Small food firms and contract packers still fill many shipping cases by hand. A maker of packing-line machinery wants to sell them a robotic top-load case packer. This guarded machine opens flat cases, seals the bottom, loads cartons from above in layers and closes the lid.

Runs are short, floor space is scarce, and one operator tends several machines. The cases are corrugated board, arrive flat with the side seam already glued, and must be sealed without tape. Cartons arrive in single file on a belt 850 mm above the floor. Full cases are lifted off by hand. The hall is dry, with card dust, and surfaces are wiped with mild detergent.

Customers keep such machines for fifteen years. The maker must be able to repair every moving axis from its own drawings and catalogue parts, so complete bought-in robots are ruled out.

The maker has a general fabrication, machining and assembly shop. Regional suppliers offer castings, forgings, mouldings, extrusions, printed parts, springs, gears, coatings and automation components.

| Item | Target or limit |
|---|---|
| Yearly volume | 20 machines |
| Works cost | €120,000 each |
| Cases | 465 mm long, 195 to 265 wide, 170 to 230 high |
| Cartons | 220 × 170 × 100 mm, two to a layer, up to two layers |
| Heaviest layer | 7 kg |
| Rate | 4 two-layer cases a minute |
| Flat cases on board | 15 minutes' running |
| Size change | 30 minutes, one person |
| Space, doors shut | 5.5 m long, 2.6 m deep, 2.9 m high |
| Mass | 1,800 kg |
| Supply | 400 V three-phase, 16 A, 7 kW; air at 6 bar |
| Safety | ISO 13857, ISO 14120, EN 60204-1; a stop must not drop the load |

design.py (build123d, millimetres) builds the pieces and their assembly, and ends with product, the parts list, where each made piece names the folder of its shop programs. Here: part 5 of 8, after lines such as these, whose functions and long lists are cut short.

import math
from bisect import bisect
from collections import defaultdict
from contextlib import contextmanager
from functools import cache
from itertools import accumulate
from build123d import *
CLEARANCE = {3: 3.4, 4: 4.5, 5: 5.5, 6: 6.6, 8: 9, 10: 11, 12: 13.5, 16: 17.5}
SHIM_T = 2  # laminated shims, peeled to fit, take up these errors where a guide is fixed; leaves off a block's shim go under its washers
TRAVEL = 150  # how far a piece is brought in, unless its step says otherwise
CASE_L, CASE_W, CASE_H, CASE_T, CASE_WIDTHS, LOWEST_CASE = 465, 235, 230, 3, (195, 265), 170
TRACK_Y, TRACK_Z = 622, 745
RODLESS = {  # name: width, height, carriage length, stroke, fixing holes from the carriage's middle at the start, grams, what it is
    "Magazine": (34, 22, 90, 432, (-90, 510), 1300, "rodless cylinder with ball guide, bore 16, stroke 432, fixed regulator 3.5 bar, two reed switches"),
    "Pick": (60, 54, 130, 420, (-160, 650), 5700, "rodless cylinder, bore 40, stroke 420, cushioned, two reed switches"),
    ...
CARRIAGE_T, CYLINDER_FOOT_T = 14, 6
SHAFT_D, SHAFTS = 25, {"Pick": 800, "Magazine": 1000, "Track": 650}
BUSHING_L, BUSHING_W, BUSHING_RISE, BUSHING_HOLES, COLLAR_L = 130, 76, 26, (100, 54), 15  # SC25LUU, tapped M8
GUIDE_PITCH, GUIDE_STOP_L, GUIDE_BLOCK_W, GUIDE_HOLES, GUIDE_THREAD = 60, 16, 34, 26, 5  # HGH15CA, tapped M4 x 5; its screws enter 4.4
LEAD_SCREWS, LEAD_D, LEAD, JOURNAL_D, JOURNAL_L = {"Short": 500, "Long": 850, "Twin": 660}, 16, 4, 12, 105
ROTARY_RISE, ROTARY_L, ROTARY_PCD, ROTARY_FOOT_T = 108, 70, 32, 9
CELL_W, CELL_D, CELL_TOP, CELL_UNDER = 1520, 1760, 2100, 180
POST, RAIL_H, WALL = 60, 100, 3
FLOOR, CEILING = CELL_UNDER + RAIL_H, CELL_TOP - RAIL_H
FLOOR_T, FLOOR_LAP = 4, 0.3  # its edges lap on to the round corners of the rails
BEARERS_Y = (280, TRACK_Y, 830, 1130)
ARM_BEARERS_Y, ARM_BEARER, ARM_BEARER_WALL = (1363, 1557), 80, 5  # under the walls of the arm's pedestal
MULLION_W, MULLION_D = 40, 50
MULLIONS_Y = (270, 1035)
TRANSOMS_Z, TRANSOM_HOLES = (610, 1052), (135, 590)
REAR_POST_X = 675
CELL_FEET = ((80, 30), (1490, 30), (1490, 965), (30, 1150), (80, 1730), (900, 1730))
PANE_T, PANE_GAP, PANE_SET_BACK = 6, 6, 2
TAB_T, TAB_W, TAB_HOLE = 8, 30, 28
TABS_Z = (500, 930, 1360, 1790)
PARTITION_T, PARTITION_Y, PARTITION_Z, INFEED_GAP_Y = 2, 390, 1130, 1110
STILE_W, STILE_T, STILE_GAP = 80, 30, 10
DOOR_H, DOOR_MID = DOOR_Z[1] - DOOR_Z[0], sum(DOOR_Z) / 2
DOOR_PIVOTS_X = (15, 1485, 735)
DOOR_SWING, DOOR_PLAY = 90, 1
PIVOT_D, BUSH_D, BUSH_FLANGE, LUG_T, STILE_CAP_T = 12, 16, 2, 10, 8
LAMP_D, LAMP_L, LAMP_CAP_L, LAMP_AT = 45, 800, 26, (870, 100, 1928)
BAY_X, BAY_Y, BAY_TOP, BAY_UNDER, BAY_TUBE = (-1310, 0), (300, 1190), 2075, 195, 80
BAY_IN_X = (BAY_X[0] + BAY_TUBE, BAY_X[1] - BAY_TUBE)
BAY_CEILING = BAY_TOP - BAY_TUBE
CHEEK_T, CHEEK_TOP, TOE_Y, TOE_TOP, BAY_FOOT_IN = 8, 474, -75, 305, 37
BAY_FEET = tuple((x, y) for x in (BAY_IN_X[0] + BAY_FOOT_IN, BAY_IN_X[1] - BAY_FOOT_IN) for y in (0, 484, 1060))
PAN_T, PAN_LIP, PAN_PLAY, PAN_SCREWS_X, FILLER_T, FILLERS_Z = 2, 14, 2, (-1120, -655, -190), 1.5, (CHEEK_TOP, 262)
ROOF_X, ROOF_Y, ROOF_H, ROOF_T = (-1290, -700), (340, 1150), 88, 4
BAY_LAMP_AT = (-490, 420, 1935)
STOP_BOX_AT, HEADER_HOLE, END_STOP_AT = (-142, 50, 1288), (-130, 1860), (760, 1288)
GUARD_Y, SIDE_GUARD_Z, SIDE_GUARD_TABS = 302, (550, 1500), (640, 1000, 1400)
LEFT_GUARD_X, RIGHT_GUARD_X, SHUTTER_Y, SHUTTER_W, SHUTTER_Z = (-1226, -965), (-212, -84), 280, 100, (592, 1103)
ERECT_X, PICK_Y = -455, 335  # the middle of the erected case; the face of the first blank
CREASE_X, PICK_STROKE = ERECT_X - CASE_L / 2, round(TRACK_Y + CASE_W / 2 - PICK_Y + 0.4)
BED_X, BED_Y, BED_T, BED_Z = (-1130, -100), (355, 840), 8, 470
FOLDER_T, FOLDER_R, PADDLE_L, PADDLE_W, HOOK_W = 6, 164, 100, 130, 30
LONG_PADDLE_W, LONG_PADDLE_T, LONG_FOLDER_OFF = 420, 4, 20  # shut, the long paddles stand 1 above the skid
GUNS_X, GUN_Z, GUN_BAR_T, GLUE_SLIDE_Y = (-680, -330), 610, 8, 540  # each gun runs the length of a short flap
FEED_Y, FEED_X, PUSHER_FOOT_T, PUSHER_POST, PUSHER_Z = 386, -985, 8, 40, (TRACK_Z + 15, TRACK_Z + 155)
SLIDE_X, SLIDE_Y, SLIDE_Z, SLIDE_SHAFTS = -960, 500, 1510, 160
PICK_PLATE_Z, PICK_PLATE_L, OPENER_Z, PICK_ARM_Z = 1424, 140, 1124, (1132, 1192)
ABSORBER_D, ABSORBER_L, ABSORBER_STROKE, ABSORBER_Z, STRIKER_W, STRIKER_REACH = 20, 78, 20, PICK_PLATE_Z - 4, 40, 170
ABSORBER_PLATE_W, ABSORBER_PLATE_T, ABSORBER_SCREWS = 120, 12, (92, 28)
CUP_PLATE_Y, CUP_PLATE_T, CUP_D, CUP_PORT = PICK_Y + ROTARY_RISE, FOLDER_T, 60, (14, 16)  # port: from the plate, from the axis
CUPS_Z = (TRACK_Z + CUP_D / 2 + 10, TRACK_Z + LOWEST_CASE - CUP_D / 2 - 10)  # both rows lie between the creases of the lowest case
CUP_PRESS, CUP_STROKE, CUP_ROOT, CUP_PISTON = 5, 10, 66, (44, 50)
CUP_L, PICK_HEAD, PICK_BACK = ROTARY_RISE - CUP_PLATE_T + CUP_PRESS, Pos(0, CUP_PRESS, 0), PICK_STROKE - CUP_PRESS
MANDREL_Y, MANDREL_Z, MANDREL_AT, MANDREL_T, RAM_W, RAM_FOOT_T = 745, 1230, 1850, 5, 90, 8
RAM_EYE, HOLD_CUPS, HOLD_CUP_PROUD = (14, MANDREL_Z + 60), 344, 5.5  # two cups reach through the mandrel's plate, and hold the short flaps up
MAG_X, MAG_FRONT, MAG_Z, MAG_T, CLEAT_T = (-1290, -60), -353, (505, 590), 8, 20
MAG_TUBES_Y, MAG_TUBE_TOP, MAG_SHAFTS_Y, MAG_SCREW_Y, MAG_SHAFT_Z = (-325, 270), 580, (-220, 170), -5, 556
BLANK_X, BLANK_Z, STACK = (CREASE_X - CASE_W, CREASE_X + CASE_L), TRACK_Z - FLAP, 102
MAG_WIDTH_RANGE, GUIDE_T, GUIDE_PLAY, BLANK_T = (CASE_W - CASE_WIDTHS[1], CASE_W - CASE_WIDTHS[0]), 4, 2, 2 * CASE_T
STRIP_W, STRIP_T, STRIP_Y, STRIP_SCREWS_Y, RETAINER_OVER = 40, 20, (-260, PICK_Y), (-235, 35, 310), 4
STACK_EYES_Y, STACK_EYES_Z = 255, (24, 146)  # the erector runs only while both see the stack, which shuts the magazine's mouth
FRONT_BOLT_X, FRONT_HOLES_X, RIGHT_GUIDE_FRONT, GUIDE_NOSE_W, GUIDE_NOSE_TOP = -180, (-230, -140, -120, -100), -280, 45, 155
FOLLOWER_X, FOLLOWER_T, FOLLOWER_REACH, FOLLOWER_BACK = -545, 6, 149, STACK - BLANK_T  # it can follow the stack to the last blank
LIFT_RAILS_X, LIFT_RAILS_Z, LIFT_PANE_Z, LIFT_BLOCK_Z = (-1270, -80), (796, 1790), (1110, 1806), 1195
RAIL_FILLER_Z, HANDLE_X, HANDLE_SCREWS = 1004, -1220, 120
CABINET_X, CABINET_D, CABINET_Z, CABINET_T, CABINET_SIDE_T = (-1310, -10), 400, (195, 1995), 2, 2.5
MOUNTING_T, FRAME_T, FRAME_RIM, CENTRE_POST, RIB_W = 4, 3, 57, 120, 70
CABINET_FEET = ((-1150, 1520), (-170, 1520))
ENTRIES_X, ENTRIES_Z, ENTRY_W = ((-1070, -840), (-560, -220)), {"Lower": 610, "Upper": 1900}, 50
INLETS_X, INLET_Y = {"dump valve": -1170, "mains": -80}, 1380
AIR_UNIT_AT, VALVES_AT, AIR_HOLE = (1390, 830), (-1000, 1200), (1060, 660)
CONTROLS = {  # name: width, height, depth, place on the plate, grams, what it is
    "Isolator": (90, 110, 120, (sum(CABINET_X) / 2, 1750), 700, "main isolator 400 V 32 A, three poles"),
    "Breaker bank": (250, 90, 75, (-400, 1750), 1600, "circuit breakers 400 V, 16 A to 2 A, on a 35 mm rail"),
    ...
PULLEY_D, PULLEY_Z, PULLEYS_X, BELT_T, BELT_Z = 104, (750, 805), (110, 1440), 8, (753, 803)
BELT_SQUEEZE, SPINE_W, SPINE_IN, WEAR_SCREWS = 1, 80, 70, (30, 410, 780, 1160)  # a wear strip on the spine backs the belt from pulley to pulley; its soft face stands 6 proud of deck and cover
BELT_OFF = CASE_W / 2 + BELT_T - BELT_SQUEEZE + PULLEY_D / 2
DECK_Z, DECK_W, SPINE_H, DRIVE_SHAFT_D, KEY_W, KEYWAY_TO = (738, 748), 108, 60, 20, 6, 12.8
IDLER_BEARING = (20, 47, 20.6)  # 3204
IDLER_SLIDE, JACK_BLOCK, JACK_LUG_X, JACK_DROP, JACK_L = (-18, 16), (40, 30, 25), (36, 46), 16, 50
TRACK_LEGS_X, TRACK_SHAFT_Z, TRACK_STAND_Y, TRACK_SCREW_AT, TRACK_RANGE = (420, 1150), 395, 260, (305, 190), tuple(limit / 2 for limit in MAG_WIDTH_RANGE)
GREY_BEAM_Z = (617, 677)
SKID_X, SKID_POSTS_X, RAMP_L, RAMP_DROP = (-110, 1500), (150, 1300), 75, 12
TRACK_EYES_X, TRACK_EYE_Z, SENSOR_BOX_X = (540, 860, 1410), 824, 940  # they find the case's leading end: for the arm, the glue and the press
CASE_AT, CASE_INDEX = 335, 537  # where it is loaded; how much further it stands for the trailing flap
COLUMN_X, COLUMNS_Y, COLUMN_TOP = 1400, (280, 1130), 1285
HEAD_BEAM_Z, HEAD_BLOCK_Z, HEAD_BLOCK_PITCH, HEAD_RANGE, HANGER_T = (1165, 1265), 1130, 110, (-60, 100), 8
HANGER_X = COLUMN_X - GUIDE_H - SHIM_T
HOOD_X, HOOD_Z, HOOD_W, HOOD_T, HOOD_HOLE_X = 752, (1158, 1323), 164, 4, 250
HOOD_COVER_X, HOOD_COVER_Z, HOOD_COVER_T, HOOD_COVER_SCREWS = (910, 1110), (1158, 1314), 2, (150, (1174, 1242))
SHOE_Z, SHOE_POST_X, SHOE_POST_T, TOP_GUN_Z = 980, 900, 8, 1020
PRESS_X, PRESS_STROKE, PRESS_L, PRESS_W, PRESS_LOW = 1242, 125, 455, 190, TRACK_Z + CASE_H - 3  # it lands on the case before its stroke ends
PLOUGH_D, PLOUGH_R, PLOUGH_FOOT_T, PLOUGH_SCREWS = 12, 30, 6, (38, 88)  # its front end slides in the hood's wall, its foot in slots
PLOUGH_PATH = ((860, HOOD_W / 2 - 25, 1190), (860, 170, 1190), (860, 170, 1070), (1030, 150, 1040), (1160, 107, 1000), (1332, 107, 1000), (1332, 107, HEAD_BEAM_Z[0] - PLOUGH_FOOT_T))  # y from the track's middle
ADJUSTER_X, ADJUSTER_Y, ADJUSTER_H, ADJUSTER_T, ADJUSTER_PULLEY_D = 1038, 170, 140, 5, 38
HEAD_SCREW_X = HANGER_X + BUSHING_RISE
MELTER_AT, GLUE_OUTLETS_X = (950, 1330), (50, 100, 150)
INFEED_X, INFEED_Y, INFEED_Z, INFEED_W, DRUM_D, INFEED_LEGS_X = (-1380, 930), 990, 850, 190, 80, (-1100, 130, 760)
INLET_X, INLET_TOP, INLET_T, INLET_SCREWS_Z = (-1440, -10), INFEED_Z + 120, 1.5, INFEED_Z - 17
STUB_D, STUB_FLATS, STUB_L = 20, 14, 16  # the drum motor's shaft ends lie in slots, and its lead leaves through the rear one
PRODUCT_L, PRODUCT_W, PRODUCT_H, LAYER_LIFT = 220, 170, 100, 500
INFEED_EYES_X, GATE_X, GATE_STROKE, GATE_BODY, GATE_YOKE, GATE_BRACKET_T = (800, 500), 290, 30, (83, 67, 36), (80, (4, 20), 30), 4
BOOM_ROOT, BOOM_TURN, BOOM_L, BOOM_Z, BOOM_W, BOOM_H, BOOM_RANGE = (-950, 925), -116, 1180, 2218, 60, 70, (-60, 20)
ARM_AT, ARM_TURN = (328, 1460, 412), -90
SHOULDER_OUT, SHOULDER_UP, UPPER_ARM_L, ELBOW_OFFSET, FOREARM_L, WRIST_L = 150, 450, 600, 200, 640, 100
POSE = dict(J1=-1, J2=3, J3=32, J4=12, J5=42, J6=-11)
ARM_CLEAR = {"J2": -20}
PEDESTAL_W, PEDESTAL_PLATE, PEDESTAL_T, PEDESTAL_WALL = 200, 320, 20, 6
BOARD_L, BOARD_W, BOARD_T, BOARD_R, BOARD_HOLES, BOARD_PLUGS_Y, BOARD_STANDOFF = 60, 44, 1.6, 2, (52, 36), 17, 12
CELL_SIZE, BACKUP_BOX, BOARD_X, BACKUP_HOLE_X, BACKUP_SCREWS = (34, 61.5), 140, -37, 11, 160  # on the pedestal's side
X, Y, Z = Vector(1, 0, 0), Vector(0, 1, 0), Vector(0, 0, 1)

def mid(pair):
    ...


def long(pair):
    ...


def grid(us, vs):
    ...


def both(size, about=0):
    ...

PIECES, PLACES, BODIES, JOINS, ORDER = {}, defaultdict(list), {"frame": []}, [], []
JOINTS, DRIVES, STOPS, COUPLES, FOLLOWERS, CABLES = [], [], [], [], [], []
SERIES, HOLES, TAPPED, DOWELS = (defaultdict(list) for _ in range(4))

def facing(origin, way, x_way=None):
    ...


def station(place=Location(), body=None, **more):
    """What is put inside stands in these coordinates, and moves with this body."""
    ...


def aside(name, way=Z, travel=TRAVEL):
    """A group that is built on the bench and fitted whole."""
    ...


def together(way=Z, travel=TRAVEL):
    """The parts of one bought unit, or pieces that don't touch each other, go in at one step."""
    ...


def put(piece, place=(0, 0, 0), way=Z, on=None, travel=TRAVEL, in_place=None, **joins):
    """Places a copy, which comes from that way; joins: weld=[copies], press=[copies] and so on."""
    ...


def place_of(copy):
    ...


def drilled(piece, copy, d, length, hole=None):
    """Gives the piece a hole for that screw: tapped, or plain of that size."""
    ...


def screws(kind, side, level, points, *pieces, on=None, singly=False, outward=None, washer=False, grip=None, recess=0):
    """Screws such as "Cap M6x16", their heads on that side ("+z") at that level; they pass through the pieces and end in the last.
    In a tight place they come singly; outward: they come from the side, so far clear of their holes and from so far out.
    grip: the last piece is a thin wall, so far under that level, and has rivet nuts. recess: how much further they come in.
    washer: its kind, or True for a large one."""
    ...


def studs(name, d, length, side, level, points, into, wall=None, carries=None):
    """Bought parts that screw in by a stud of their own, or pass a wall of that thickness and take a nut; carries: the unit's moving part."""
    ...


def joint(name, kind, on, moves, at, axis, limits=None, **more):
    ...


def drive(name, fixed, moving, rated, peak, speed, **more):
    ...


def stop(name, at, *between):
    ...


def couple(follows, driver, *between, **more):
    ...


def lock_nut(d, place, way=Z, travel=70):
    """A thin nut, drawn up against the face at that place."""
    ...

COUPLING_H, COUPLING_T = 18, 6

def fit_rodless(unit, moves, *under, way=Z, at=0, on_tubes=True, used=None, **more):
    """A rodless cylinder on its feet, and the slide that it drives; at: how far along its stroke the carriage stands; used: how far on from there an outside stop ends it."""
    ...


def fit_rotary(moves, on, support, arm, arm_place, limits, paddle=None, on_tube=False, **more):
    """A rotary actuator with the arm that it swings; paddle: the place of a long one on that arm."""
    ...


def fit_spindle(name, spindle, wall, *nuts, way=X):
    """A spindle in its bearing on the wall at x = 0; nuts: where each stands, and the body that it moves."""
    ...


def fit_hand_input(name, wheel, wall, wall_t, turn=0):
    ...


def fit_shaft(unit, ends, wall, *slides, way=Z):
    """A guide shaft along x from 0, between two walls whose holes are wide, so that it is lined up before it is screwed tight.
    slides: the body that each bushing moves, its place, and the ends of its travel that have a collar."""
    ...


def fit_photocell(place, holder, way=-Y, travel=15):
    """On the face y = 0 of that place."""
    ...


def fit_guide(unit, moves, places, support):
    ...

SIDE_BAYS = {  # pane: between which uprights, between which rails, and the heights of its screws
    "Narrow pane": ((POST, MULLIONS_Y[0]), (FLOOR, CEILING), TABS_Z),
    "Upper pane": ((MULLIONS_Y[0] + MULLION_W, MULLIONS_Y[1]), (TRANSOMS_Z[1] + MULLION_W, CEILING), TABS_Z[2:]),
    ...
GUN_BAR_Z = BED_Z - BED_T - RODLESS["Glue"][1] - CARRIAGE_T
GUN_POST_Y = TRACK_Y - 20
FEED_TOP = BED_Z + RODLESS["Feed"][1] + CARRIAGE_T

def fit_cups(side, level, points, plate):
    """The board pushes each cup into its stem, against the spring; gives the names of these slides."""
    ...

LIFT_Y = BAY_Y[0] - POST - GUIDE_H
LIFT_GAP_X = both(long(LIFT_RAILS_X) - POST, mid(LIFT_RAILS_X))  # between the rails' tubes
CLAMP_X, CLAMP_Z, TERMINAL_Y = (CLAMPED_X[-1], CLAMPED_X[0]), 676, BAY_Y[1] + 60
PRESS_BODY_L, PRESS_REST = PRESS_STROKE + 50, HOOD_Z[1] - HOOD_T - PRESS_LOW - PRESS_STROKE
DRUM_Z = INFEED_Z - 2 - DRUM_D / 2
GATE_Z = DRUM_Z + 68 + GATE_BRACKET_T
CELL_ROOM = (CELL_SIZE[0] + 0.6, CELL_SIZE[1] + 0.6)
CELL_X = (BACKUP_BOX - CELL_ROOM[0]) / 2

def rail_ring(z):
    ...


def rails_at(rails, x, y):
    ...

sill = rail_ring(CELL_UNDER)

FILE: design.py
bearers = [put(kind, (POST, y, FLOOR - FLOOR_T), weld=[sill["left"], sill["right"]]) for kind, rows in (("Floor bearer", BEARERS_Y), ("Arm bearer", ARM_BEARERS_Y)) for y in rows]
for x, y in CELL_FEET:
    put("Foot boss", (x, y, CELL_UNDER), -Z, weld=rails_at(sill, x, y))
floor = put("Floor plate", (POST, POST, FLOOR), weld=[*bearers, *sill.values()])
POSTS_AT = grid((0, CELL_W - POST), (0, CELL_D - POST)) + [(REAR_POST_X, CELL_D - POST)]
posts = [put("Cell post", (x, y, FLOOR), weld=rails_at(sill, x, y)) for x, y in POSTS_AT]
mullions = [put("Mullion", (CELL_W, y, FLOOR), weld=sill["right"]) for y in MULLIONS_Y]
transoms = [put("Transom", (CELL_W, MULLIONS_Y[0] + MULLION_W, z), X, weld=mullions) for z in TRANSOMS_Z]
SERIES["Transom"] += [(facing((0, y, MULLION_W / 2), X), 6, 8, CLEARANCE[6]) for pair in TRANSOM_HOLES for y in both(32, pair)]
with aside("top ring"):
    head = rail_ring(CEILING)
JOINS += [[post, *rails_at(head, *at), "weld"] for post, at in zip(posts, POSTS_AT)] + [[m, head["right"], "weld"] for m in mullions]
put("Partition", (2 * WALL + 2, PARTITION_Y, FLOOR), -X, weld=[sill["left"], head["left"], posts[1]])

RIGHT_WALL, REAR_WALL = Pos(CELL_W - PANE_SET_BACK, 0, 0), Pos(REAR_POST_X + POST, CELL_D - PANE_SET_BACK, 0) * Rot(0, 0, 90)
UPRIGHTS = {"Narrow pane": (posts[2], mullions[0]), "Wide pane": (mullions[1], posts[3]), "Rear pane": (posts[4], posts[1])}
tabs = {}
for pane, (sides, _, heights) in SIDE_BAYS.items():
    with station(REAR_WALL if pane == "Rear pane" else RIGHT_WALL):
        tabs[pane] = [(put("Pane tab", Pos(-PANE_T - TAB_T / 2, y, z) * Rot(180 * k, 0, 0), X, weld=UPRIGHTS.get(pane, mullions)[k]), (y + TAB_HOLE * (1 - 2 * k), z)) for k, y in enumerate(sides) for z in heights]

PIVOT_Y = STILE_T / 2 + STILE_GAP
DOORS = {  # each stands like the right-hand one, or is that one turned over
    "left door": (Pos(DOOR_PIVOTS_X[0], -PIVOT_Y, DOOR_MID) * Rot(0, 180, 0), "front", -1),
    "right door": (Pos(DOOR_PIVOTS_X[1], -PIVOT_Y, DOOR_MID), "front", 1),
    "rear door": (Pos(DOOR_PIVOTS_X[2], CELL_D + PIVOT_Y, DOOR_MID) * Rot(0, 0, 180), "rear", 1),
}
LUG_Z = DOOR_H / 2 + BUSH_FLANGE + LUG_T / 2
lugs = {}
for door, (place, wall, up) in DOORS.items():
    with station(place):
        lugs[door] = [put("Door lug", (0, 0, end * (LUG_Z + DOOR_PLAY * (end == up))), -Y, weld=(head if end == up else sill)[wall]) for end in (-1, 1)]
lamp_hangers = [put("Lamp hanger", (x, LAMP_AT[1], LAMP_AT[2] + LAMP_D / 2 + 6), Y, weld=head["front"]) for x in both(LAMP_L - 200, LAMP_AT[0])]

# ---- Bay frame, welded to the cell
BAY_POSTS_X, BAY_POSTS_Y = both(long(BAY_X) - BAY_TUBE, mid(BAY_X)), both(long(BAY_Y) - BAY_TUBE, mid(BAY_Y))
right_posts = [put("Bay post", (BAY_POSTS_X[1], y, BAY_UNDER), -X, weld=sill["left"]) for y in BAY_POSTS_Y]
cheeks = [put("Bay cheek", (BAY_IN_X[1] - CHEEK_T / 2, 0, BAY_UNDER), -X, weld=right_posts)]
BEARER_X = BAY_IN_X[0] + CHEEK_T
bed_bearers = [put("Bay bearer", (BEARER_X, y, BED_Z - BED_T), weld=cheeks[0]) for y in (450, 780)]
infeed_bearer = put("Bay bearer", (BEARER_X, INFEED_Y, FLOOR), weld=cheeks[0])
apron = put("Bay apron", (0, GUARD_Y, 0), -Y, weld=cheeks[0])
cheeks.insert(0, put("Bay cheek", (BAY_IN_X[0] + CHEEK_T / 2, 0, BAY_UNDER), -X, weld=[*bed_bearers, infeed_bearer, apron]))
left_posts = [put("Bay post", (BAY_POSTS_X[0], y, BAY_UNDER), -X, weld=cheeks[0]) for y in BAY_POSTS_Y]
for x, z, cheek, pair in zip(BAY_POSTS_X, FILLERS_Z, cheeks, (left_posts, right_posts)):
    put("Side filler", (x, mid(BAY_Y), z), weld=[cheek, *pair])
for x, y in BAY_FEET:
    right = x > mid(BAY_X)
    lug = put("Foot lug", Pos(x, y, BAY_UNDER) * Rot(0, 0, 180 * right), -Z, weld=cheeks[right])
    put("Foot boss", (x, y, BAY_UNDER), -Z, weld=lug)
slide_beams = [put("Slide beam", (BAY_IN_X[0], y, SLIDE_Z), weld=ends) for y, *ends in zip(BAY_POSTS_Y, left_posts, right_posts)]
side_beams = []
for x, under in zip(BAY_POSTS_X, (left_posts, right_posts)):  # spigots draw the posts square to each beam before it is welded
    with aside(f"side beam {len(side_beams) + 1}"):
        side_beams.append(put("Bay side beam", (x, BAY_Y[0], BAY_CEILING)))
        spigots = [put("Beam spigot", (x, y - BAY_TUBE / 2 + WALL, BAY_CEILING), -Z, weld=side_beams[-1]) for y in BAY_POSTS_Y]
    for y, post, spigot in zip(BAY_POSTS_Y, under, spigots):
        screws("Button M8x12", "-y", y - BAY_TUBE / 2, grid(both(40, x), [BAY_CEILING - 55]), post, spigot)
        JOINS.append([side_beams[-1], post, "weld"])
JOINS.append([side_beams[1], head["left"], "weld"])
top_beams = [put("Bay cross beam", (BAY_IN_X[0], y, BAY_CEILING), weld=side_beams) for y in (BAY_POSTS_Y[0], MANDREL_Y + POST / 2, BAY_POSTS_Y[1])]
mandrel_column = put("Mandrel column", (ERECT_X, MANDREL_Y, MANDREL_Z), -Z, weld=top_beams[1])
bay_hangers = [put("Lamp hanger", (x, BAY_LAMP_AT[1], BAY_LAMP_AT[2] + LAMP_D / 2 + 6), Y, weld=top_beams[0]) for x in both(LAMP_L - 200, BAY_LAMP_AT[0])]
with aside("roof"):
    roof = put("Roof bridge", (ROOF_X[0], ROOF_Y[0], BAY_TOP))
    boom_seat = put("Boom seat", (*BOOM_ROOT, BAY_TOP + ROOF_H - ROOF_T), -Z, weld=roof)
JOINS += [[roof, beam, "weld"] for beam in top_beams[::2]]
for x, way in zip(both(long(ROOF_X) + ROOF_T, mid(ROOF_X)), (-X, X)):
    put("Roof end", (x, ROOF_Y[0], BAY_TOP), way, weld=roof)
bed = put("Erector bed", (0, 0, BED_Z), weld=bed_bearers)
LUGS_Y = (BAY_POSTS_Y[0], BAY_POSTS_Y[1] + SHIM_T)
shaft_lugs = [[put("Shaft lug", (x, y, SLIDE_Z), -Z, weld=beam) for y, beam in zip(LUGS_Y, slide_beams)] for x in both(SLIDE_SHAFTS, SLIDE_X)]
UPRIGHTS_X = (BLANK_X[0] - 82, BLANK_X[0] + 8)
uprights = [put("Blank upright", (x, BAY_POSTS_Y[0] - POST / 2, SLIDE_Z), -Y, weld=slide_beams[0]) for x in UPRIGHTS_X]
guard_tabs = [[put("Pane tab", Pos(x, GUARD_Y + TAB_T / 2, z) * Rot(0, 0, turn), Y, weld=post) for z in SIDE_GUARD_TABS] for x, turn, post in zip(BAY_IN_X, (-90, 90), (left_posts[0], right_posts[0]))]
return_tabs = [[put("Pane tab", Pos(x, y, z) * Rot(turn, 0, 0), X * math.copysign(1, x), weld=post) for z in TABS_Z] for x, y, turn, post in ((TAB_T / 2, POST, 0, posts[0]), (-PANE_T - TAB_T / 2, BAY_Y[0], 180, right_posts[0]))]
lift_tubes = [put("Lift rail tube", (x, BAY_Y[0], LIFT_RAILS_Z[0]), -Y, weld=post) for x, post in zip(LIFT_RAILS_X, (left_posts[0], right_posts[0]))]
for x, way, tube in zip(LIFT_GAP_X, (X, -X), lift_tubes):
    put("Side filler", facing((x, LIFT_Y + 4 + BAY_TUBE / 2, RAIL_FILLER_Z + long(BAY_Y) / 2 - BAY_TUBE), -way, Y), way, travel=10, weld=tube)
stop_bracket = put("Stop bracket", STOP_BOX_AT, -X, weld=posts[0])

# ---- Magazine frame
mag_sides = [put("Magazine side", (x, MAG_FRONT + MAG_T, MAG_Z[1]), -Y, weld=post) for x, post in zip(both(long(MAG_X) - MAG_T, mid(MAG_X)), (left_posts[0], right_posts[0]))]
mag_tubes = [put("Magazine tube", (MAG_X[0] + MAG_T, y, MAG_TUBE_TOP), weld=mag_sides) for y in MAG_TUBES_Y]
CLEATS_X, cleats = both(long(MAG_X) - 2 * MAG_T - CLEAT_T, mid(MAG_X)), []
for x, face, level, side in zip(CLEATS_X, ("-x", "+x"), MAG_X, mag_sides):
    cleats.append(put("Corner cleat", (x, MAG_FRONT + MAG_T, MAG_TUBE_TOP), -Z))
    screws("Hex M6x20", face, level, grid([MAG_FRONT + 64], (530, 560)), side, cleats[-1])
mag_front = put("Magazine front", (MAG_X[0], MAG_FRONT, MAG_Z[0]), -Y)
screws("Button M6x20", "-y", MAG_FRONT, grid((*CLEATS_X, -620), [MAG_TUBE_TOP - 20]), mag_front, mag_tubes[0], grip=MAG_T)
screws("Hex M6x20", "-y", MAG_FRONT, [(FRONT_BOLT_X, MAG_TUBE_TOP - 20)], mag_front, mag_tubes[0], washer=True, grip=MAG_T)
SERIES["Magazine front"] += [(facing((x - MAG_X[0], 0, MAG_TUBE_TOP - 20 - MAG_Z[0]), -Y), 5, 12, CLEARANCE[5]) for x in FRONT_HOLES_X]
for x, cleat in zip(CLEATS_X, cleats):
    screws("Button M6x20", "-y", MAG_FRONT, [(x, MAG_Z[0] + 17)], mag_front, cleat)
MAG_SHAFT_END = MAG_X[0] + MAG_T + SHAFTS["Magazine"] + SHIM_T
shaft_bridge = put("Shaft bridge", (MAG_SHAFT_END, MAG_TUBES_Y[0] + 20, MAG_TUBE_TOP - 4), weld=mag_tubes)
RIGHT_GUIDE_X = BLANK_X[1] + GUIDE_PLAY
fixed_rail = put("Fixed blank rail", (RIGHT_GUIDE_X, MAG_TUBES_Y[0] - 20, MAG_TUBE_TOP), weld=mag_tubes)
right_guide = put("Right blank guide", (RIGHT_GUIDE_X, PICK_Y, BLANK_Z), weld=fixed_rail)
for z in (30, 230):
    put("Blank retainer", (RIGHT_GUIDE_X, PICK_Y, BLANK_Z + z), Y, weld=right_guide)

# ---- Stands of the track, the closing head and the infeed, welded to the floor
BELTS_Y = both(2 * BELT_OFF, TRACK_Y)
STANDS_Y = (TRACK_STAND_Y - 5, TRACK_STAND_Y + SHAFTS["Track"] + SHIM_T + 5)
shaft_stands = [[put("Shaft stand", (x, y, FLOOR), weld=floor) for y in STANDS_Y] for x in TRACK_LEGS_X]
screw_stand = put("Screw stand", (TRACK_SCREW_AT[0], TRACK_SCREW_AT[1] - 5, FLOOR), weld=floor)
skid_posts = [put("Skid post", (x, TRACK_Y, FLOOR), weld=floor) for x in SKID_POSTS_X]
skid = put("Case skid", (SKID_X[0], TRACK_Y, TRACK_Z), weld=skid_posts)
put("Skid ramp", (SKID_X[0], TRACK_Y, TRACK_Z), weld=skid)
columns = [put("Head column", (COLUMN_X, y, FLOOR), weld=floor) for y in COLUMNS_Y]
with station(Pos(0, INFEED_Y, 0)):
    saddles = []
    for x, base in zip(INFEED_LEGS_X, (infeed_bearer, floor, floor)):
        leg = put("Infeed leg", (x, 0, FLOOR), travel=220, weld=base)
        saddles.append(put("Infeed saddle", (x, 0, DRUM_Z - 68), weld=leg))
    with aside("infeed frame"):
        infeed_bed = put("Infeed bed", (INFEED_X[0], 0, DRUM_Z))
        infeed_sides = [put("Infeed side", (INFEED_X[0], y, DRUM_Z), Y * math.copysign(1, y), weld=infeed_bed) for y in both(INFEED_W + 4)]
        put("Infeed stop", (INFEED_X[1] - 10, 0, INFEED_Z + 4), weld=infeed_sides)
        put("Infeed stop", Pos(GATE_X, INFEED_W / 2, DRUM_Z + 68) * Rot(0, 0, 90), weld=infeed_sides[1])  # the gate presses a carton against this one
        put("Nip guard", (INFEED_X[0], 0, DRUM_Z), -Z, weld=infeed_sides)
    JOINS += [[side, saddle, "weld"] for side in infeed_sides for saddle in saddles]

pedestal = put("Pedestal tube", (*ARM_AT[:2], FLOOR), weld=floor)
pedestal_plate = put("Pedestal plate", ARM_AT, weld=pedestal)
BASE = Pos(ARM_AT) * Rot(0, 0, ARM_TURN)
put("Waist stop", BASE * Pos(PEDESTAL_PLATE / 2, 0, 0), weld=pedestal_plate)
BACKUP = facing((ARM_AT[0] + PEDESTAL_W / 2, ARM_AT[1], (FLOOR + ARM_AT[2] - PEDESTAL_T) / 2), X, Y)
with station(BACKUP):
    drilled(pedestal, put("Lead grommet", (BACKUP_HOLE_X, 0, 0), travel=20, press=pedestal), 20, 20, 20)
    holes = grid(both(BOARD_HOLES[0], BOARD_X), both(BOARD_HOLES[1]))
    studs("Board spacer", 3, 4, "+z", 0, holes, pedestal)
    put("Backup board", (BOARD_X, 0, BOARD_STANDOFF), travel=60)
    screws("Alloy M3x12", "+z", BOARD_STANDOFF + BOARD_T, holes)
    with aside("backup cell", Z, 60):
        cover = put("Backup cover")
        put("Backup cell", (CELL_X, 0, CELL_ROOM[0] / 2), -Z)
    screws("Button M4x12", "+z", 4, grid(both(BACKUP_SCREWS), [0]), cover, pedestal)

# ---- The tuckers lift the short flaps to the mandrel's cups and swing back; the guns lay two beads along each of these flaps;
# the long folders close on them and carry the case
with station(Pos(mid(GUNS_X), GLUE_SLIDE_Y, BED_Z - BED_T) * Rot(180, 0, 0)):
    barrel, carriage = fit_rodless("Glue", "glue slide", bed, bed, on_tubes=False)
    drive("glue slide", barrel, carriage, 270, 270, 500)
with station(body="glue slide"):
    with aside("gun bar", -Z, 200):
        gun_bar = put("Gun bar", (mid(GUNS_X), GLUE_SLIDE_Y, GUN_BAR_Z))
        for x in GUNS_X:
            with station(Pos(x, GUN_POST_Y, GUN_Z) * Rot(180, 0, 0)):
                screws("Cap M5x14", "+y", GUN_BAR_T, grid([0], (40, 80)), gun_bar, put("Glue gun", way=-Z))
    screws("Cap M6x16", "-z", GUN_BAR_Z - GUN_BAR_T, grid(both(56, mid(GUNS_X)), both(28, GLUE_SLIDE_Y)), gun_bar, carriage)
FOLDERS = {
    "left tucker": (CREASE_X + 90, TRACK_Y + PADDLE_W / 2, -90),
    "right tucker": (CREASE_X + CASE_L - 90, TRACK_Y - PADDLE_W / 2, 90),
    "front folder": (ERECT_X - LONG_FOLDER_OFF, TRACK_Y - 15, 0),
    "rear folder": (ERECT_X + LONG_FOLDER_OFF, TRACK_Y + 15, 180),
}
for folder, (x, y, turn) in FOLDERS.items():
    with station(Pos(x, y, BED_Z + ROTARY_RISE) * Rot(0, 0, turn)):
        fit_rotary(folder, "frame", bed, "Flap folder", Rot(90, 0, 0), (-90, 0), "folder" in folder and Pos(LONG_FOLDER_OFF, 0, FOLDER_R))

# ---- Pick slide: two shafts and a rodless cylinder overhead; the head stands at the first blank
PICK_SHAFT_Z, COUPLING_Y, pick_bushings = PICK_PLATE_Z + BUSHING_RISE, SLIDE_Y + 20, []
for x, pair in zip(both(SLIDE_SHAFTS, SLIDE_X), shaft_lugs):
    with station(Pos(x, BAY_POSTS_Y[0] + 5, PICK_SHAFT_Z) * Rot(0, 0, 90) * Rot(180, 0, 0)):
        pick_bushings += fit_shaft("Pick", pair, 10, ("pick", SLIDE_Y + CUP_PRESS - BAY_POSTS_Y[0] - 5, ()), way=[Z * TRAVEL, Y * -100])
with station(Pos(SLIDE_X, SLIDE_Y, SLIDE_Z) * Rot(0, 0, 90) * Rot(180, 0, 0)):
    barrel, carriage = fit_rodless("Pick", "pick", *slide_beams, way=[Z * TRAVEL, Y * 200], at=CUP_PRESS, used=PICK_BACK)
    drive("pick", barrel, carriage, 690, 690, 500)
with station(PICK_HEAD, "pick"):
    coupling = put("Floating coupling", (SLIDE_X, COUPLING_Y, PICK_PLATE_Z + COUPLING_H), -Z, travel=60)
    screws("Cap M6x16", "-z", PICK_PLATE_Z + COUPLING_H - COUPLING_T, grid(both(34, SLIDE_X), both(62, COUPLING_Y)), coupling, carriage, recess=60)
    with aside("pick head", [Z * -40, Y * 100]):
        pick_plate = put("Pick plate", (SLIDE_X, SLIDE_Y, PICK_PLATE_Z))
        mast = put("Pick mast", (SLIDE_X, CUP_PLATE_Y, PICK_ARM_Z[1]), -Z, weld=pick_plate)
        pick_arm = put("Pick arm", (SLIDE_X - 40, CUP_PLATE_Y, PICK_ARM_Z[0]), -Z, weld=mast)
        cup_plate = put("Cup plate", (ERECT_X + 20, CUP_PLATE_Y, CUPS_Z[0]), -Y, weld=pick_arm)
        pick_cups = fit_cups("-y", CUP_PLATE_Y - CUP_PLATE_T, grid(both(260, ERECT_X + 20), CUPS_Z), cup_plate)
        with station(facing((CREASE_X, PICK_Y, OPENER_Z), -Y, -Z)):
            opener = fit_rotary("opener", "pick", pick_arm, "Opening arm", facing((0, 0, 0), -X, Y), (-90, 0), on_tube=True, after={"pick": PICK_BACK})
        with station(body="opener"):
            pick_cups += fit_cups("-y", CUP_PLATE_Y - FOLDER_T, grid([CREASE_X - 130], CUPS_Z), opener)
    screws("Cap M6x16", "-z", PICK_PLATE_Z - 8, grid(both(30, SLIDE_X), [COUPLING_Y]), pick_plate, coupling)
    for x, bushing in zip(both(SLIDE_SHAFTS, SLIDE_X), pick_bushings):
        screws("Cap M8x20", "-z", PICK_PLATE_Z - 8, grid(both(BUSHING_HOLES[1], x), both(BUSHING_HOLES[0], SLIDE_Y)), pick_plate, bushing)
ABSORBER_Y = BAY_POSTS_Y[1] - POST / 2
with station(Pos(SLIDE_X, ABSORBER_Y, ABSORBER_Z)):
    nose = (0, SLIDE_Y + STRIKER_REACH + PICK_STROKE - ABSORBER_Y, 0)
    with aside("shock absorber", -Z):
        with together():
            absorber, rod = put("Shock absorber", nose), put("Absorber rod", nose, on="absorber")
        put("Panel nut", facing((0, -ABSORBER_PLATE_T, 0), -Y), Y, travel=ABSORBER_L)
        plate = put("Absorber plate", way=Y)
        put("Panel nut", facing((0, 0, 0), Y), Y, travel=ABSORBER_L)
    holes = grid(both(ABSORBER_SCREWS[0]), both(ABSORBER_SCREWS[1], SLIDE_Z + POST / 2 - ABSORBER_Z))
    screws("Alloy M6x30", "-y", -ABSORBER_PLATE_T, holes, plate, slide_beams[1], grip=ABSORBER_PLATE_T)
    joint("absorber", "slide", "frame", "absorber", nose, Y, (0, ABSORBER_STROKE))
    for at in (0, ABSORBER_STROKE):
        stop("absorber", at, rod, absorber)
    stop("pick", PICK_BACK, pick_plate, absorber)
    FOLLOWERS.append(dict(joint="absorber", between=[rod, pick_plate], toward=-1))

# ---- Case feed
with station(Pos(FEED_X, FEED_Y, BED_Z)):
    barrel, carriage = fit_rodless("Feed", "case feed", bed, bed, way=[Z * TRAVEL, Y * 30], on_tubes=False, after={"pick": PICK_BACK})
    drive("case feed", barrel, carriage, 440, 440, 400)

with station(Pos(FEED_X, FEED_Y, 0), "case feed"):
    with aside("pusher", [Z * 100, Y * -1100]):
        pusher_foot = put("Pusher foot", (0, 0, FEED_TOP))
        post = put("Pusher post", (0, 0, FEED_TOP + PUSHER_FOOT_T), weld=pusher_foot)
        put("Case pusher", (PUSHER_POST / 2, 0, PUSHER_Z[0]), X, weld=post)
    screws("Cap M6x16", "+z", FEED_TOP + PUSHER_FOOT_T, grid(both(80), both(34)), pusher_foot, carriage)

# ---- Mandrel
with station(facing((ERECT_X, MANDREL_Y, MANDREL_AT), -Y, -Z)):
    mandrel_axis, carriage = fit_rodless("Mandrel", "mandrel", mandrel_column, mandrel_column)
    drive("mandrel", mandrel_axis, carriage, 300, 900, 700, brake=True)
RAM_Y, CUP_ARM_Z = MANDREL_Y - RODLESS["Mandrel"][1] - CARRIAGE_T, MANDREL_Z - HOLD_CUP_PROUD + CUP_L
with station(body="mandrel"):
    with aside("mandrel", -Y, 60):
        ram = put("Mandrel ram", (ERECT_X, RAM_Y, MANDREL_Z + MANDREL_T + RAM_FOOT_T))
        ram_foot = put("Ram foot", (ERECT_X, TRACK_Y, MANDREL_Z + MANDREL_T), -Z, weld=ram)
        mandrel_plate = put("Mandrel plate", (ERECT_X, TRACK_Y, MANDREL_Z), -Z)
        screws("Button M6x12", "+z", MANDREL_Z + MANDREL_T + RAM_FOOT_T, grid(both(RAM_W + 30, ERECT_X), (TRACK_Y - 20, TRACK_Y + 40)), ram_foot, mandrel_plate)
        for x, turn in zip(both(HOLD_CUPS, ERECT_X), (180, 0)):
            cup_arm = put("Cup arm", Pos(ERECT_X, TRACK_Y, CUP_ARM_Z) * Rot(0, 0, turn), weld=ram, way=X * math.copysign(1, x - ERECT_X))
            fit_cups("-z", CUP_ARM_Z, [(x, TRACK_Y)], cup_arm)
        fit_photocell(Pos(ERECT_X + RAM_EYE[0], RAM_Y - 4, RAM_EYE[1]), ram, travel=TRAVEL)
    screws("Button M6x12", "-y", RAM_Y - 4, grid(both(44, ERECT_X), both(100, MANDREL_AT)), ram, carriage)

# ---- Magazine: the left guide is set by a handwheel, and a follower pushes the stack
LEFT_GUIDE_X = BLANK_X[0] - GUIDE_PLAY
WIDTH_AT = LEFT_GUIDE_X + 30
with station(Pos(MAG_X[0] + MAG_T, 0, MAG_SHAFT_Z)):
    run = WIDTH_AT - MAG_X[0] - MAG_T
    with station(Pos(0, MAG_SCREW_Y, 0)):
        lead_screw, nut = fit_spindle("magazine handwheel", "Short lead screw", mag_sides[0], (run + 35, "magazine width"))
        fit_hand_input("magazine handwheel", "Handwheel", mag_sides[0], MAG_T, 180)
    joint("magazine width", "slide", "frame", "magazine width", (run, 0, 0), X, MAG_WIDTH_RANGE)
    couple("magazine width", "magazine handwheel", nut, lead_screw, ratio=-LEAD / 360, unit=True)
    width_bushings = []
    for y in MAG_SHAFTS_Y:
        with station(Pos(0, y, 0)):
            width_bushings += fit_shaft("Magazine", (mag_sides[0], shaft_bridge), MAG_T, ("magazine width", run, MAG_WIDTH_RANGE if y < 0 else ()), way=-Z if y < 0 else Z)


def fit_strip(x, rail):
    screws("Sunk M6x30", "+z", BLANK_Z, grid([x], STRIP_SCREWS_Y), put("Rail strip", (x, 0, BLANK_Z)), rail, grip=STRIP_T)


fit_strip(RIGHT_GUIDE_X - 25, fixed_rail)
stack_eyes = [fit_photocell(Pos(RIGHT_GUIDE_X + GUIDE_T, STACK_EYES_Y, BLANK_Z + z) * Rot(0, 0, 90), right_guide) for z in STACK_EYES_Z]
with station(body="magazine width"):
    top, guide_back = MAG_SHAFT_Z + BUSHING_RISE + 8, LEFT_GUIDE_X - GUIDE_T
    with aside("left blank guide"):
        width_plate = put("Width plate", (WIDTH_AT, mid(MAG_SHAFTS_Y), top - 8))
        moving_rail = put("Moving blank rail", (LEFT_GUIDE_X, MAG_SHAFTS_Y[0] - 40, BLANK_Z), weld=width_plate)
        left_guide = put("Left blank guide", (LEFT_GUIDE_X, PICK_Y, BLANK_Z), weld=moving_rail)
        put("Blank retainer", Pos(LEFT_GUIDE_X, PICK_Y, BLANK_Z + 30) * Rot(0, 180, 0), Y, weld=left_guide)
        put("Rail skirt", (LEFT_GUIDE_X + 60, GUARD_Y - 8, 0), X, weld=moving_rail)
        shutter_tabs = [put("Pane tab", Pos(guide_back, SHUTTER_Y + PANE_T + TAB_T / 2, z) * Rot(0, 0, 90), -X, weld=left_guide) for z in (BLANK_Z - 15, BLANK_Z + 32)]
        fit_strip(WIDTH_AT - 5, moving_rail)
    for y, bushing in zip(MAG_SHAFTS_Y, width_bushings):
        screws("Cap M8x20", "+z", top, grid(both(BUSHING_HOLES[0], WIDTH_AT), both(BUSHING_HOLES[1], y)), width_plate, bushing)
    screws("Cap M6x20", "+z", top, grid([WIDTH_AT + 45], both(42, MAG_SCREW_Y)), width_plate, nut)
with station(Pos(FOLLOWER_X, MAG_TUBES_Y[1] + RODLESS["Magazine"][4][0], MAG_TUBE_TOP) * Rot(0, 0, -90)):
    barrel, carriage = fit_rodless("Magazine", "magazine feed", *mag_tubes[::-1], at=FOLLOWER_BACK)
    drive("magazine feed", barrel, carriage, 70, 70, 50)  # it lies outside the guards, so it stays under the 75 N of ISO 14120 both ways
put("Blank stack", (BLANK_X[0], PICK_Y, BLANK_Z), -Y, "blanks", 300)
joint("blanks", "slide", "frame", "blanks", (BLANK_X[0], PICK_Y, BLANK_Z), -Y, (0, 300), loose=True, after={"magazine feed": RODLESS["Magazine"][3] - FOLLOWER_BACK})
with station(place_of(carriage) * Pos(0, 0, RODLESS["Magazine"][1] + CARRIAGE_T), "magazine feed"):
    follower = put("Blank follower", way=X)
    screws("Cap M6x16", "+z", FOLLOWER_T, grid(both(56), both(28)), follower, carriage)
put("Top stop", (FOLLOWER_X, BAY_POSTS_Y[0] - POST / 2, SLIDE_Z), -Y)
screws("Cap M6x16", "-y", BAY_POSTS_Y[0] - POST / 2 - 4, grid([FOLLOWER_X], (SLIDE_Z + 18, SLIDE_Z + 42)), slide_beams[0], grip=4)

# ---- Cabinet and controls
with aside("cabinet", Y), station(Pos(CABINET_X[0], BAY_Y[1], CABINET_Z[0])):
    tall, wide = long(CABINET_Z), long(CABINET_X)
    cabinet_floor = put("Cabinet floor")
    for x, y in CABINET_FEET:
        put("Foot boss", (x - CABINET_X[0], y - BAY_Y[1], 0), -Z, weld=cabinet_floor)
    cabinet_back = put("Cabinet back", (0, 0, 4), weld=cabinet_floor)
    PLATE_HOLES = grid(both(980, wide / 2), both(1140, 1060))
    pillars = [put("Plate pillar", (x, CABINET_T, z), Y, weld=cabinet_back) for x, z in PLATE_HOLES]
    cabinet_sides = [put("Cabinet side", Pos(k * wide, 0, tall / 2) * Rot(0, 180 * k, 0), Y, weld=[cabinet_floor, cabinet_back]) for k in (0, 1)]
    earth_studs = {"cabinet": put("Earth stud", facing((wide / 2, CABINET_T, 330), Y), Y, weld=cabinet_back)}
    for x in INLETS_X.values():
        put("Mains gland", (x - CABINET_X[0], INLET_Y - BAY_Y[1], 0), -Z)
        put("Panel nut", (x - CABINET_X[0], INLET_Y - BAY_Y[1], 4), travel=20)
    for row, z in ENTRIES_Z.items():
        put(f"{row} entry", (-CABINET_X[0], CABINET_T, z - CABINET_Z[0]), Y, travel=20, press=cabinet_back)
    with station(Pos(0, AIR_UNIT_AT[0] - BAY_Y[1], AIR_UNIT_AT[1] - CABINET_Z[0]) * Rot(0, 0, 90)):
        screws("Cap M6x16", "+y", 4, grid(both(90), both(CONTROLS["Air service unit"][1] + 20)), put("Air service unit", way=Y), cabinet_sides[0], grip=4)
    with station(Pos(VALVES_AT[0] - CABINET_X[0], 0, VALVES_AT[1] - CABINET_Z[0]) * Rot(0, 0, 180)):
        screws("Cap M6x16", "+y", 4, grid(both(240), both(CONTROLS["Valve island"][1] + 20)), put("Valve island", way=Y), cabinet_back, grip=4)
for x, post in zip(both(long(CABINET_X) - 110, mid(CABINET_X)), (left_posts[1], right_posts[1])):
    screws("Button M6x12", "+y", BAY_Y[1] + CABINET_T, grid([x], (400, 1100, 1800)), cabinet_back, post, grip=CABINET_T)
earth_studs["frame"] = put("Earth stud", facing((BAY_IN_X[1], BAY_POSTS_Y[1], 540), -X), -X, weld=right_posts[1])
with station(Pos(0, BAY_Y[1] + CABINET_T + 30, 0)):
    with aside("control plate", Y, 420):
        mounting_plate = put("Mounting plate", (mid(CABINET_X), 0, CABINET_Z[0] + 1060))
        for unit, (w, h, _, at, grams, _) in CONTROLS.items():
            if at:
                kind, across_x = ("Cap M5x14", both(w - 60, at[0])) if grams > 5000 else ("Button M4x12", at[:1])
                screws(kind, "+y", MOUNTING_T + 4, grid(across_x, both(h + 20, at[1])), put(unit, (at[0], MOUNTING_T, at[1]), Y), mounting_plate)
        screws("Button M4x12", "+y", MOUNTING_T + 4, grid(both(long(CLAMP_X) + 42, mid(CLAMP_X)), [CLAMP_Z]), put("Cable clamp", (mid(CLAMP_X), MOUNTING_T, CLAMP_Z), Y), mounting_plate)
    for (x, z), pillar in zip(PLATE_HOLES, pillars):
        screws("Hex M8x16", "+y", MOUNTING_T, [(x + CABINET_X[0], z + CABINET_Z[0])], mounting_plate, pillar)

# ---- Infeed
with station(Pos(0, INFEED_Y, DRUM_Z)):
    drums = []
    for x, kind, name in zip(INFEED_X, ("Idler drum", "Drum motor"), ("infeed idler", "infeed")):
        with together(X if name == "infeed" else Z, 100):
            shaft, shell = put(kind + " shaft", (x, 0, 0)), put(kind + " shell", (x, 0, 0), on=name)
        for side, level, plate in zip((-1, 1), both(INFEED_W + 8), infeed_sides):
            face = "-y" if side < 0 else "+y"
            if name == "infeed":
                keeper = put("Stub keeper", (x, level + 2 * side, 0), Y * side, travel=30)
                screws("Button M4x12", face, level + 4 * side, grid([x + STUB_D / 2 + 12], both(46)), keeper, plate, washer="Thick washer")
            else:
                screws("Hex M10x30", face, level, [(x, 0)], shaft)
        joint(name, "hinge", "frame", name, (x, 0, 0), Y)
        drums.append(shell)
    drive("infeed", shaft, shell, 5, 10, 570)
    infeed_belt = put("Infeed belt", (INFEED_X[0], 0, 0), in_place="threaded")
    couple("infeed idler", "infeed", *drums, belt=infeed_belt)
    infeed_eyes = [fit_photocell(Pos(x, INFEED_W / 2 + 4, 54) * Rot(0, 0, 180), infeed_sides[1]) for x in INFEED_EYES_X]
with station(Pos(0, INFEED_Y, 0)):
    tunnel = put("Inlet tunnel", way=Z, travel=40)
    for face, level, plate in zip(("-y", "+y"), both(INFEED_W + 8 + 2 * INLET_T), infeed_sides):
        screws("Button M4x12", face, level, grid((-1180, -950, -140), [INLET_SCREWS_Z]), tunnel, infeed_bed, plate)

# ---- Track: one handwheel sets both belts to the case, about the track's middle
BELT_BODIES, BELT_RANGES = ("track width", "rear track"), (TRACK_RANGE, tuple(-limit for limit in TRACK_RANGE[::-1]))
with station(Pos(*TRACK_SCREW_AT, TRACK_SHAFT_Z) * Rot(0, 0, 90)):
    runs = [y - TRACK_SCREW_AT[1] for y in BELTS_Y]
    lead_screw, *track_nuts = fit_spindle("track handwheel", "Twin lead screw", screw_stand, *zip(runs, BELT_BODIES), way=[X * (JOURNAL_L + 10), Z * 140])
    fit_hand_input("track handwheel", "Handwheel", screw_stand, 10)
    for body, run, limits, nut, hand in zip(BELT_BODIES, runs, BELT_RANGES, track_nuts, (1, -1)):
        joint(body, "slide", "frame", body, (run, 0, 0), X, limits, after={**ARM_CLEAR, "case": ERECT_X - CASE_AT})
        couple(body, "track handwheel", nut, lead_screw, ratio=-hand * LEAD / 360, unit=True, **({"left": True} if hand < 0 else {}))
track_bushings = []
for x, pair in zip(TRACK_LEGS_X, shaft_stands):
    with station(Pos(x, TRACK_STAND_Y, TRACK_SHAFT_Z) * Rot(0, 0, 90)):
        track_bushings.append(fit_shaft("Track", pair, 10, *[(body, y - TRACK_STAND_Y, limits if x == TRACK_LEGS_X[0] else ()) for body, y, limits in zip(BELT_BODIES, BELTS_Y, BELT_RANGES)]))
for name, on, y, inward, nut, bushings in zip(("front belt", "rear belt"), BELT_BODIES, BELTS_Y, (1, -1), track_nuts, zip(*track_bushings)):
    with station(body=on):
        top = TRACK_SHAFT_Z + BUSHING_RISE + 8
        with aside(name + " frame", [Z * 200, X * -20, Z * 500]):
            with together():
                leg_plates = [put("Leg plate", (x, y, top - 8)) for x in TRACK_LEGS_X]
            legs = [put("Sliding leg", (x, y, top), weld=plate) for x, plate in zip(TRACK_LEGS_X, leg_plates)]
            beam = put("Track beam", (TRACK_LEGS_X[0] + 20, y, GREY_BEAM_Z[0]), weld=legs)
            deck = put("Belt deck", (PULLEYS_X[0], y, DECK_Z[0]), weld=legs)
            jack_lug = put("Jack lug", (PULLEYS_X[0], y, DECK_Z[0]), -Z, weld=deck)
            spine = put("Belt spine", (PULLEYS_X[0] + SPINE_IN, y, DECK_Z[1]), weld=deck)
            with station(facing((PULLEYS_X[0] + SPINE_IN, y + inward * PULLEY_D / 2, mid(BELT_Z)), Y * inward, Z * inward)):
                screws("Sunk M6x30", "+z", 0, grid([0], WEAR_SCREWS), put("Wear strip"), spine, grip=(PULLEY_D - SPINE_W) / 2)
        for x, plate, bushing in zip(TRACK_LEGS_X, leg_plates, bushings):
            screws("Cap M8x20", "+z", top, grid(both(BUSHING_HOLES[1], x), both(BUSHING_HOLES[0], y)), plate, bushing)
        screws("Cap M6x20", "+z", top, grid(both(42, TRACK_SCREW_AT[0]), [y]), leg_plates[0], nut, recess=80)
    with station(Pos(PULLEYS_X[1], y, DECK_Z[0]), on):
        with together([Z * -70, X * -100]):
            gearhead, _, shaft = put("Belt gearhead"), put("Belt motor"), put("Belt drive shaft", on=name)
        screws("Cap M6x20", "-z", -10, grid(both(66), both(66)), gearhead, deck, outward=(9, 60))
        driver = put("Drive pulley", (0, 0, PULLEY_Z[0] - DECK_Z[0]), on=name, press=shaft)
        joint(name, "hinge", on, name, (0, 0, 0), Z)
        drive(name, gearhead, shaft, 15, 30, 440)
    with station(Pos(PULLEYS_X[0], y, 0), on):
        seat = PULLEY_Z[0] + 38 - IDLER_BEARING[2]
        with aside(name + " idler"):
            axle = put("Idler axle", (0, 0, DECK_Z[1]))
            with together():
                put("Idler inner ring", (0, 0, seat), press=axle)
                outer = put("Idler outer ring", (0, 0, seat), on=name + " idler")
            idler = put("Idler pulley", (0, 0, PULLEY_Z[0]), on=name + " idler", press=outer)
        screws("Hex M10x50", "-z", DECK_Z[0] - JACK_BLOCK[2], [(0, 0)], put("Jack block", (0, 0, DECK_Z[0]), -Z, travel=40), axle)
        with aside(name + " jack", X, 60):
            screws(f"Hex M10x{JACK_L}", "+x", JACK_BLOCK[0] / 2 + JACK_L, [(0, DECK_Z[0] - JACK_DROP)], jack_lug)
            lock_nut(10, facing((JACK_LUG_X[1], 0, DECK_Z[0] - JACK_DROP), -X), -X)
        joint(name + " idler", "hinge", on, name + " idler", (0, 0, seat), Z)
        couple(name + " idler", name, idler, driver, belt=put("Side belt", (0, 0, BELT_Z[0])))
        with aside(name + " cover") if inward > 0 else station():
            lid = put("Belt cover", (0, 0, DECK_Z[1] + SPINE_H))
            if inward > 0:
                places = [Pos(x - PULLEYS_X[0], 20, TRACK_EYE_Z) for x in TRACK_EYES_X]
                track_eyes = [fit_photocell(place, put("Eye bracket", place, weld=lid)) for place in places]
        screws("Button M6x16", "+z", DECK_Z[1] + SPINE_H + 3, grid((115, 665, 1215), [0]), lid, spine, grip=3)
    if inward > 0:
        with station(Pos(SENSOR_BOX_X, y - 20, mid(GREY_BEAM_Z)), on):
            screws("Alloy M4x30", "-y", -22, grid(both(74), [0]), put("Sensor box", way=-Y), beam)

# ---- The infeed's gate reaches over the rear belt
with station(Pos(GATE_X, INFEED_Y - INFEED_W / 2 - 4, GATE_Z)):
    with aside("gate"):
        bracket = put("Gate bracket")
        with station(Pos(0, -2 - GATE_YOKE[1][1], 0)):
            with together():
                barrel, yoke = put("Gate cylinder"), put("Gate yoke", on="gate")
            screws("Cap M5x14", "-z", -GATE_BRACKET_T, grid(both(24), both(44, -GATE_BODY[1] / 2)), bracket, barrel)
    screws("Cap M5x14", "-y", -GATE_BRACKET_T, grid(both(50), [INLET_SCREWS_Z - GATE_Z]), bracket, infeed_bed, infeed_sides[0])
    joint("gate", "slide", "frame", "gate", (0, 0, GATE_BODY[2] / 2), Y, (0, GATE_STROKE))
    drive("gate", barrel, yoke, 75, 75, 200)
    for at in (0, GATE_STROKE):
        stop("gate", at, yoke, barrel)

# ---- Closing head, raised by a lead screw that a belt links to the hand spindle
with aside("height adjuster", Z, 100), station(Pos(0, ADJUSTER_Y, FLOOR)):
    guard = put("Adjuster guard", (HEAD_SCREW_X, 0, 0))
    side_tabs = [put("Pane tab", Pos(x, ADJUSTER_T + TAB_T / 2 - 36, ADJUSTER_H - ADJUSTER_T) * Rot(0, 0, 90) * Rot(-90, 0, 0), -Y, weld=guard) for x in (1130, 1330)]
    adjuster_box = put("Adjuster box", (ADJUSTER_X, 0, 0), -X, weld=guard)
    put("Adjuster back", (ADJUSTER_X, 0, 0), Y, weld=adjuster_box)
    with station(facing((HEAD_SCREW_X, 0, ADJUSTER_H), -X, Z)):
        lead_screw, nut = fit_spindle("head screw", "Long lead screw", guard, (HEAD_BLOCK_Z - FLOOR - ADJUSTER_H, "head height"))
    with station(facing((ADJUSTER_X, 0, ADJUSTER_H - ADJUSTER_T), Y, -Z)):
        fit_spindle("head knob", "Adjuster spindle", adjuster_box)
        fit_hand_input("head knob", "Hand knob", adjuster_box, ADJUSTER_T)
    pulleys = []
    for x, name in ((HEAD_SCREW_X, "head screw"), (ADJUSTER_X, "head knob")):
        pulleys.append(put("Adjuster pulley", Pos(x, 0, 76) * Rot(180, 0, 0), -Z, name))
        screws("Set M5x8", "+x" if name == "head screw" else "-x", x + (14 if name == "head screw" else -14), [(0, 60)], pulleys[-1], on=name)
    couple("head screw", "head knob", *pulleys, belt=put("Adjuster belt", (ADJUSTER_X, 0, 76), in_place="wound"))  # it is endless, and goes on with its pulleys
    guard_side = put("Adjuster side", (HEAD_SCREW_X, 0, 0), -Y)
    for tab in side_tabs:
        screws("Button M8x12", "-y", -36, [(place_of(tab).position.X, ADJUSTER_H - ADJUSTER_T - TAB_HOLE)], guard_side, tab)
for y, wall in zip(both(106, ADJUSTER_Y), (guard_side, guard)):
    screws("Button M6x16", "+z", FLOOR + ADJUSTER_T, grid((1130, 1410), [y]), wall, floor, grip=ADJUSTER_T)
head_runners, HEAD_BLOCKS_Z = [], (HEAD_BLOCK_Z - HEAD_BLOCK_PITCH, HEAD_BLOCK_Z)
for y, column in zip(COLUMNS_Y, columns):
    with station(facing((COLUMN_X, y, HEAD_BLOCKS_Z[0] + HEAD_RANGE[0]), -X, Z)):
        rail, runners = fit_guide("Short", "head height", [z - HEAD_BLOCKS_Z[0] - HEAD_RANGE[0] for z in HEAD_BLOCKS_Z], column)
        head_runners.append(runners)
joint("head height", "slide", "frame", "head height", (HANGER_X, TRACK_Y, HEAD_BLOCK_Z), Z, HEAD_RANGE)
couple("head height", "head screw", nut, lead_screw, ratio=-LEAD / 360, unit=True)
for at, runner in zip(HEAD_RANGE, runners):
    stop("head height", at, runner, rail)
with station(body="head height"):
    with aside("closing head", [X * -30, Z * 500]):
        beam = put("Head beam", (HANGER_X - HANGER_T, COLUMNS_Y[0], HEAD_BEAM_Z[0]))
        hangers = [put("Head hanger", (HANGER_X, y, HEAD_BLOCK_Z), X, weld=beam) for y in COLUMNS_Y]
        with station(Pos(0, TRACK_Y, 0)):
            hood = put("Head hood", (HOOD_X, 0, HOOD_Z[1]), -X, weld=beam)
            hood_side = put("Hood side", (HOOD_X, 0, HOOD_Z[1]), Y, travel=40, weld=[hood, beam])
            shoe_post = put("Shoe post", (SHOE_POST_X, 0, SHOE_Z + 4), -Z, weld=hood)
            put("Tucking shoe", (SHOE_POST_X, 0, SHOE_Z), -Z, weld=shoe_post)
            for name, side in (("Front plough", -1), ("Rear plough", 1)):
                (x, y, z), (foot_x, foot_y, foot_z) = PLOUGH_PATH[0], PLOUGH_PATH[-1]
                with aside(name.lower(), Y * side, 60):
                    foot = put("Plough foot", Pos(foot_x, side * foot_y, HEAD_BEAM_Z[0]) * Rot(0, 0, 90 - 90 * side))
                    put(name, (x, side * y, z), -Z, weld=foot)
                screws("Hex M6x20", "-z", foot_z, grid([foot_x], [side * (foot_y + v) for v in PLOUGH_SCREWS]), beam, washer=True, grip=PLOUGH_FOOT_T)
            put("Hose grommet", (HOOD_X + HOOD_HOLE_X, 0, HOOD_Z[1]), press=hood)
            with station(Pos(SHOE_POST_X + SHOE_POST_T / 2, 0, TOP_GUN_Z) * Rot(0, 0, 90)):
                screws("Cap M5x14", "+y", SHOE_POST_T, grid([0], (40, 80)), shoe_post, put("Glue gun", way=-Y))
            holes = grid(both(HOOD_COVER_SCREWS[0], mid(HOOD_COVER_X)), HOOD_COVER_SCREWS[1])
            screws("Button M6x12", "-y", -HOOD_W / 2 - HOOD_COVER_T, holes, put("Hood cover", (0, -HOOD_W / 2, 0), -Y, travel=40), hood, grip=HOOD_COVER_T)
            with station(Pos(PRESS_X, 0, HOOD_Z[1] - HOOD_T)):
                with together(-Z, 300):
                    press_cylinder, yoke = put("Press cylinder"), put("Press yoke", on="top press")
                screws("Cap M6x16", "+z", HOOD_T, grid(both(80), both(24)), hood, press_cylinder)
                plate = put("Press plate", (0, 0, -PRESS_REST), -Z, "top press")
                screws("Button M4x12", "-z", -PRESS_REST, grid(both(30), both(24)), plate, yoke, on="top press")
                joint("top press", "slide", "head height", "top press", (0, 0, 0), -Z, (0, PRESS_STROKE))
                drive("top press", press_cylinder, yoke, 270, 270, 300)
                for at in (0, PRESS_STROKE):
                    stop("top press", at, yoke, press_cylinder)
    for y, hanger, runners in zip(COLUMNS_Y, hangers, head_runners):
        for z, runner in zip(HEAD_BLOCKS_Z, runners):
            shim = put("Guide shim", facing((HANGER_X, y, z), X, Z), Y, travel=60)
            screws("Cap M4x16", "-x", HANGER_X - HANGER_T, grid(both(GUIDE_HOLES, y), both(GUIDE_HOLES, z)), hanger, shim, runner, washer="Thick washer")
    screws("Cap M6x20", "-x", HANGER_X - HANGER_T, grid(both(42, ADJUSTER_Y), [HEAD_BLOCK_Z]), hangers[0], nut, washer=True)
melter = put("Glue melter", (*MELTER_AT, FLOOR))
screws("Cap M6x16", "+z", FLOOR + 6, grid(both(432, MELTER_AT[0]), both(170, MELTER_AT[1])), melter, floor, grip=6)

with station(Pos(CASE_AT, TRACK_Y, TRACK_Z)):
    with together(Z, 700):
        put("Open case", on="case")
        for flap, turn in (("trailing flap", 0), ("leading flap", 180)):
            with station(Rot(0, 0, turn) * Pos(CASE_T - CASE_L / 2, 0, CASE_H), flap):
                joint(flap, "hinge", "case", flap, (0, 0, 0), Y, (0, 90), flexes=put("Short flap"), after=ARM_CLEAR)
    joint("case", "slide", "frame", "case", (0, 0, 0), X, (ERECT_X - CASE_AT, CASE_INDEX), lifts_off=True, holds_by="load", after={**ARM_CLEAR, "leading flap": 90})
PICK_AT = Vector(INFEED_X[1] - 10 - PRODUCT_L, INFEED_Y, INFEED_Z)
SWING_AT = (PICK_AT + Vector(CASE_AT, TRACK_Y, INFEED_Z)) / 2
put("Product layer", tuple(PICK_AT), on="layer")
joint("layer", "turn-slide", "case", "layer", tuple(SWING_AT), Z, loose=True, range={"slide": [0, CELL_TOP - INFEED_Z + 20], "turn": [-180, 0]}, after={"layer.slide": CELL_TOP - INFEED_Z + 20})

# ---- Arm, from the base outward. Each link is clocked on its reducer by a dowel. The alloy screws, drawn to 75% of their yield (60% at J5)
# and with a friction of 0.15, hold 4800 N m at J1, 4500 at J2, 2100 at J3, 520 at J4 and 110 at J5. On the castings they have hardened
# washers, which press with 220 MPa.
TURRET = BASE * Rot(0, 0, POSE["J1"])
UPPER_ARM = TURRET * Pos(SHOULDER_OUT, 0, SHOULDER_UP) * Rot(0, POSE["J2"], 0)
ELBOW = UPPER_ARM * Pos(0, 0, UPPER_ARM_L) * Rot(0, POSE["J3"], 0)
FOREARM = ELBOW * Pos(0, 0, ELBOW_OFFSET) * Rot(POSE["J4"], 0, 0)
FORK = Rot(180, 0, 0)  # the forearm lies with its belt on the far side
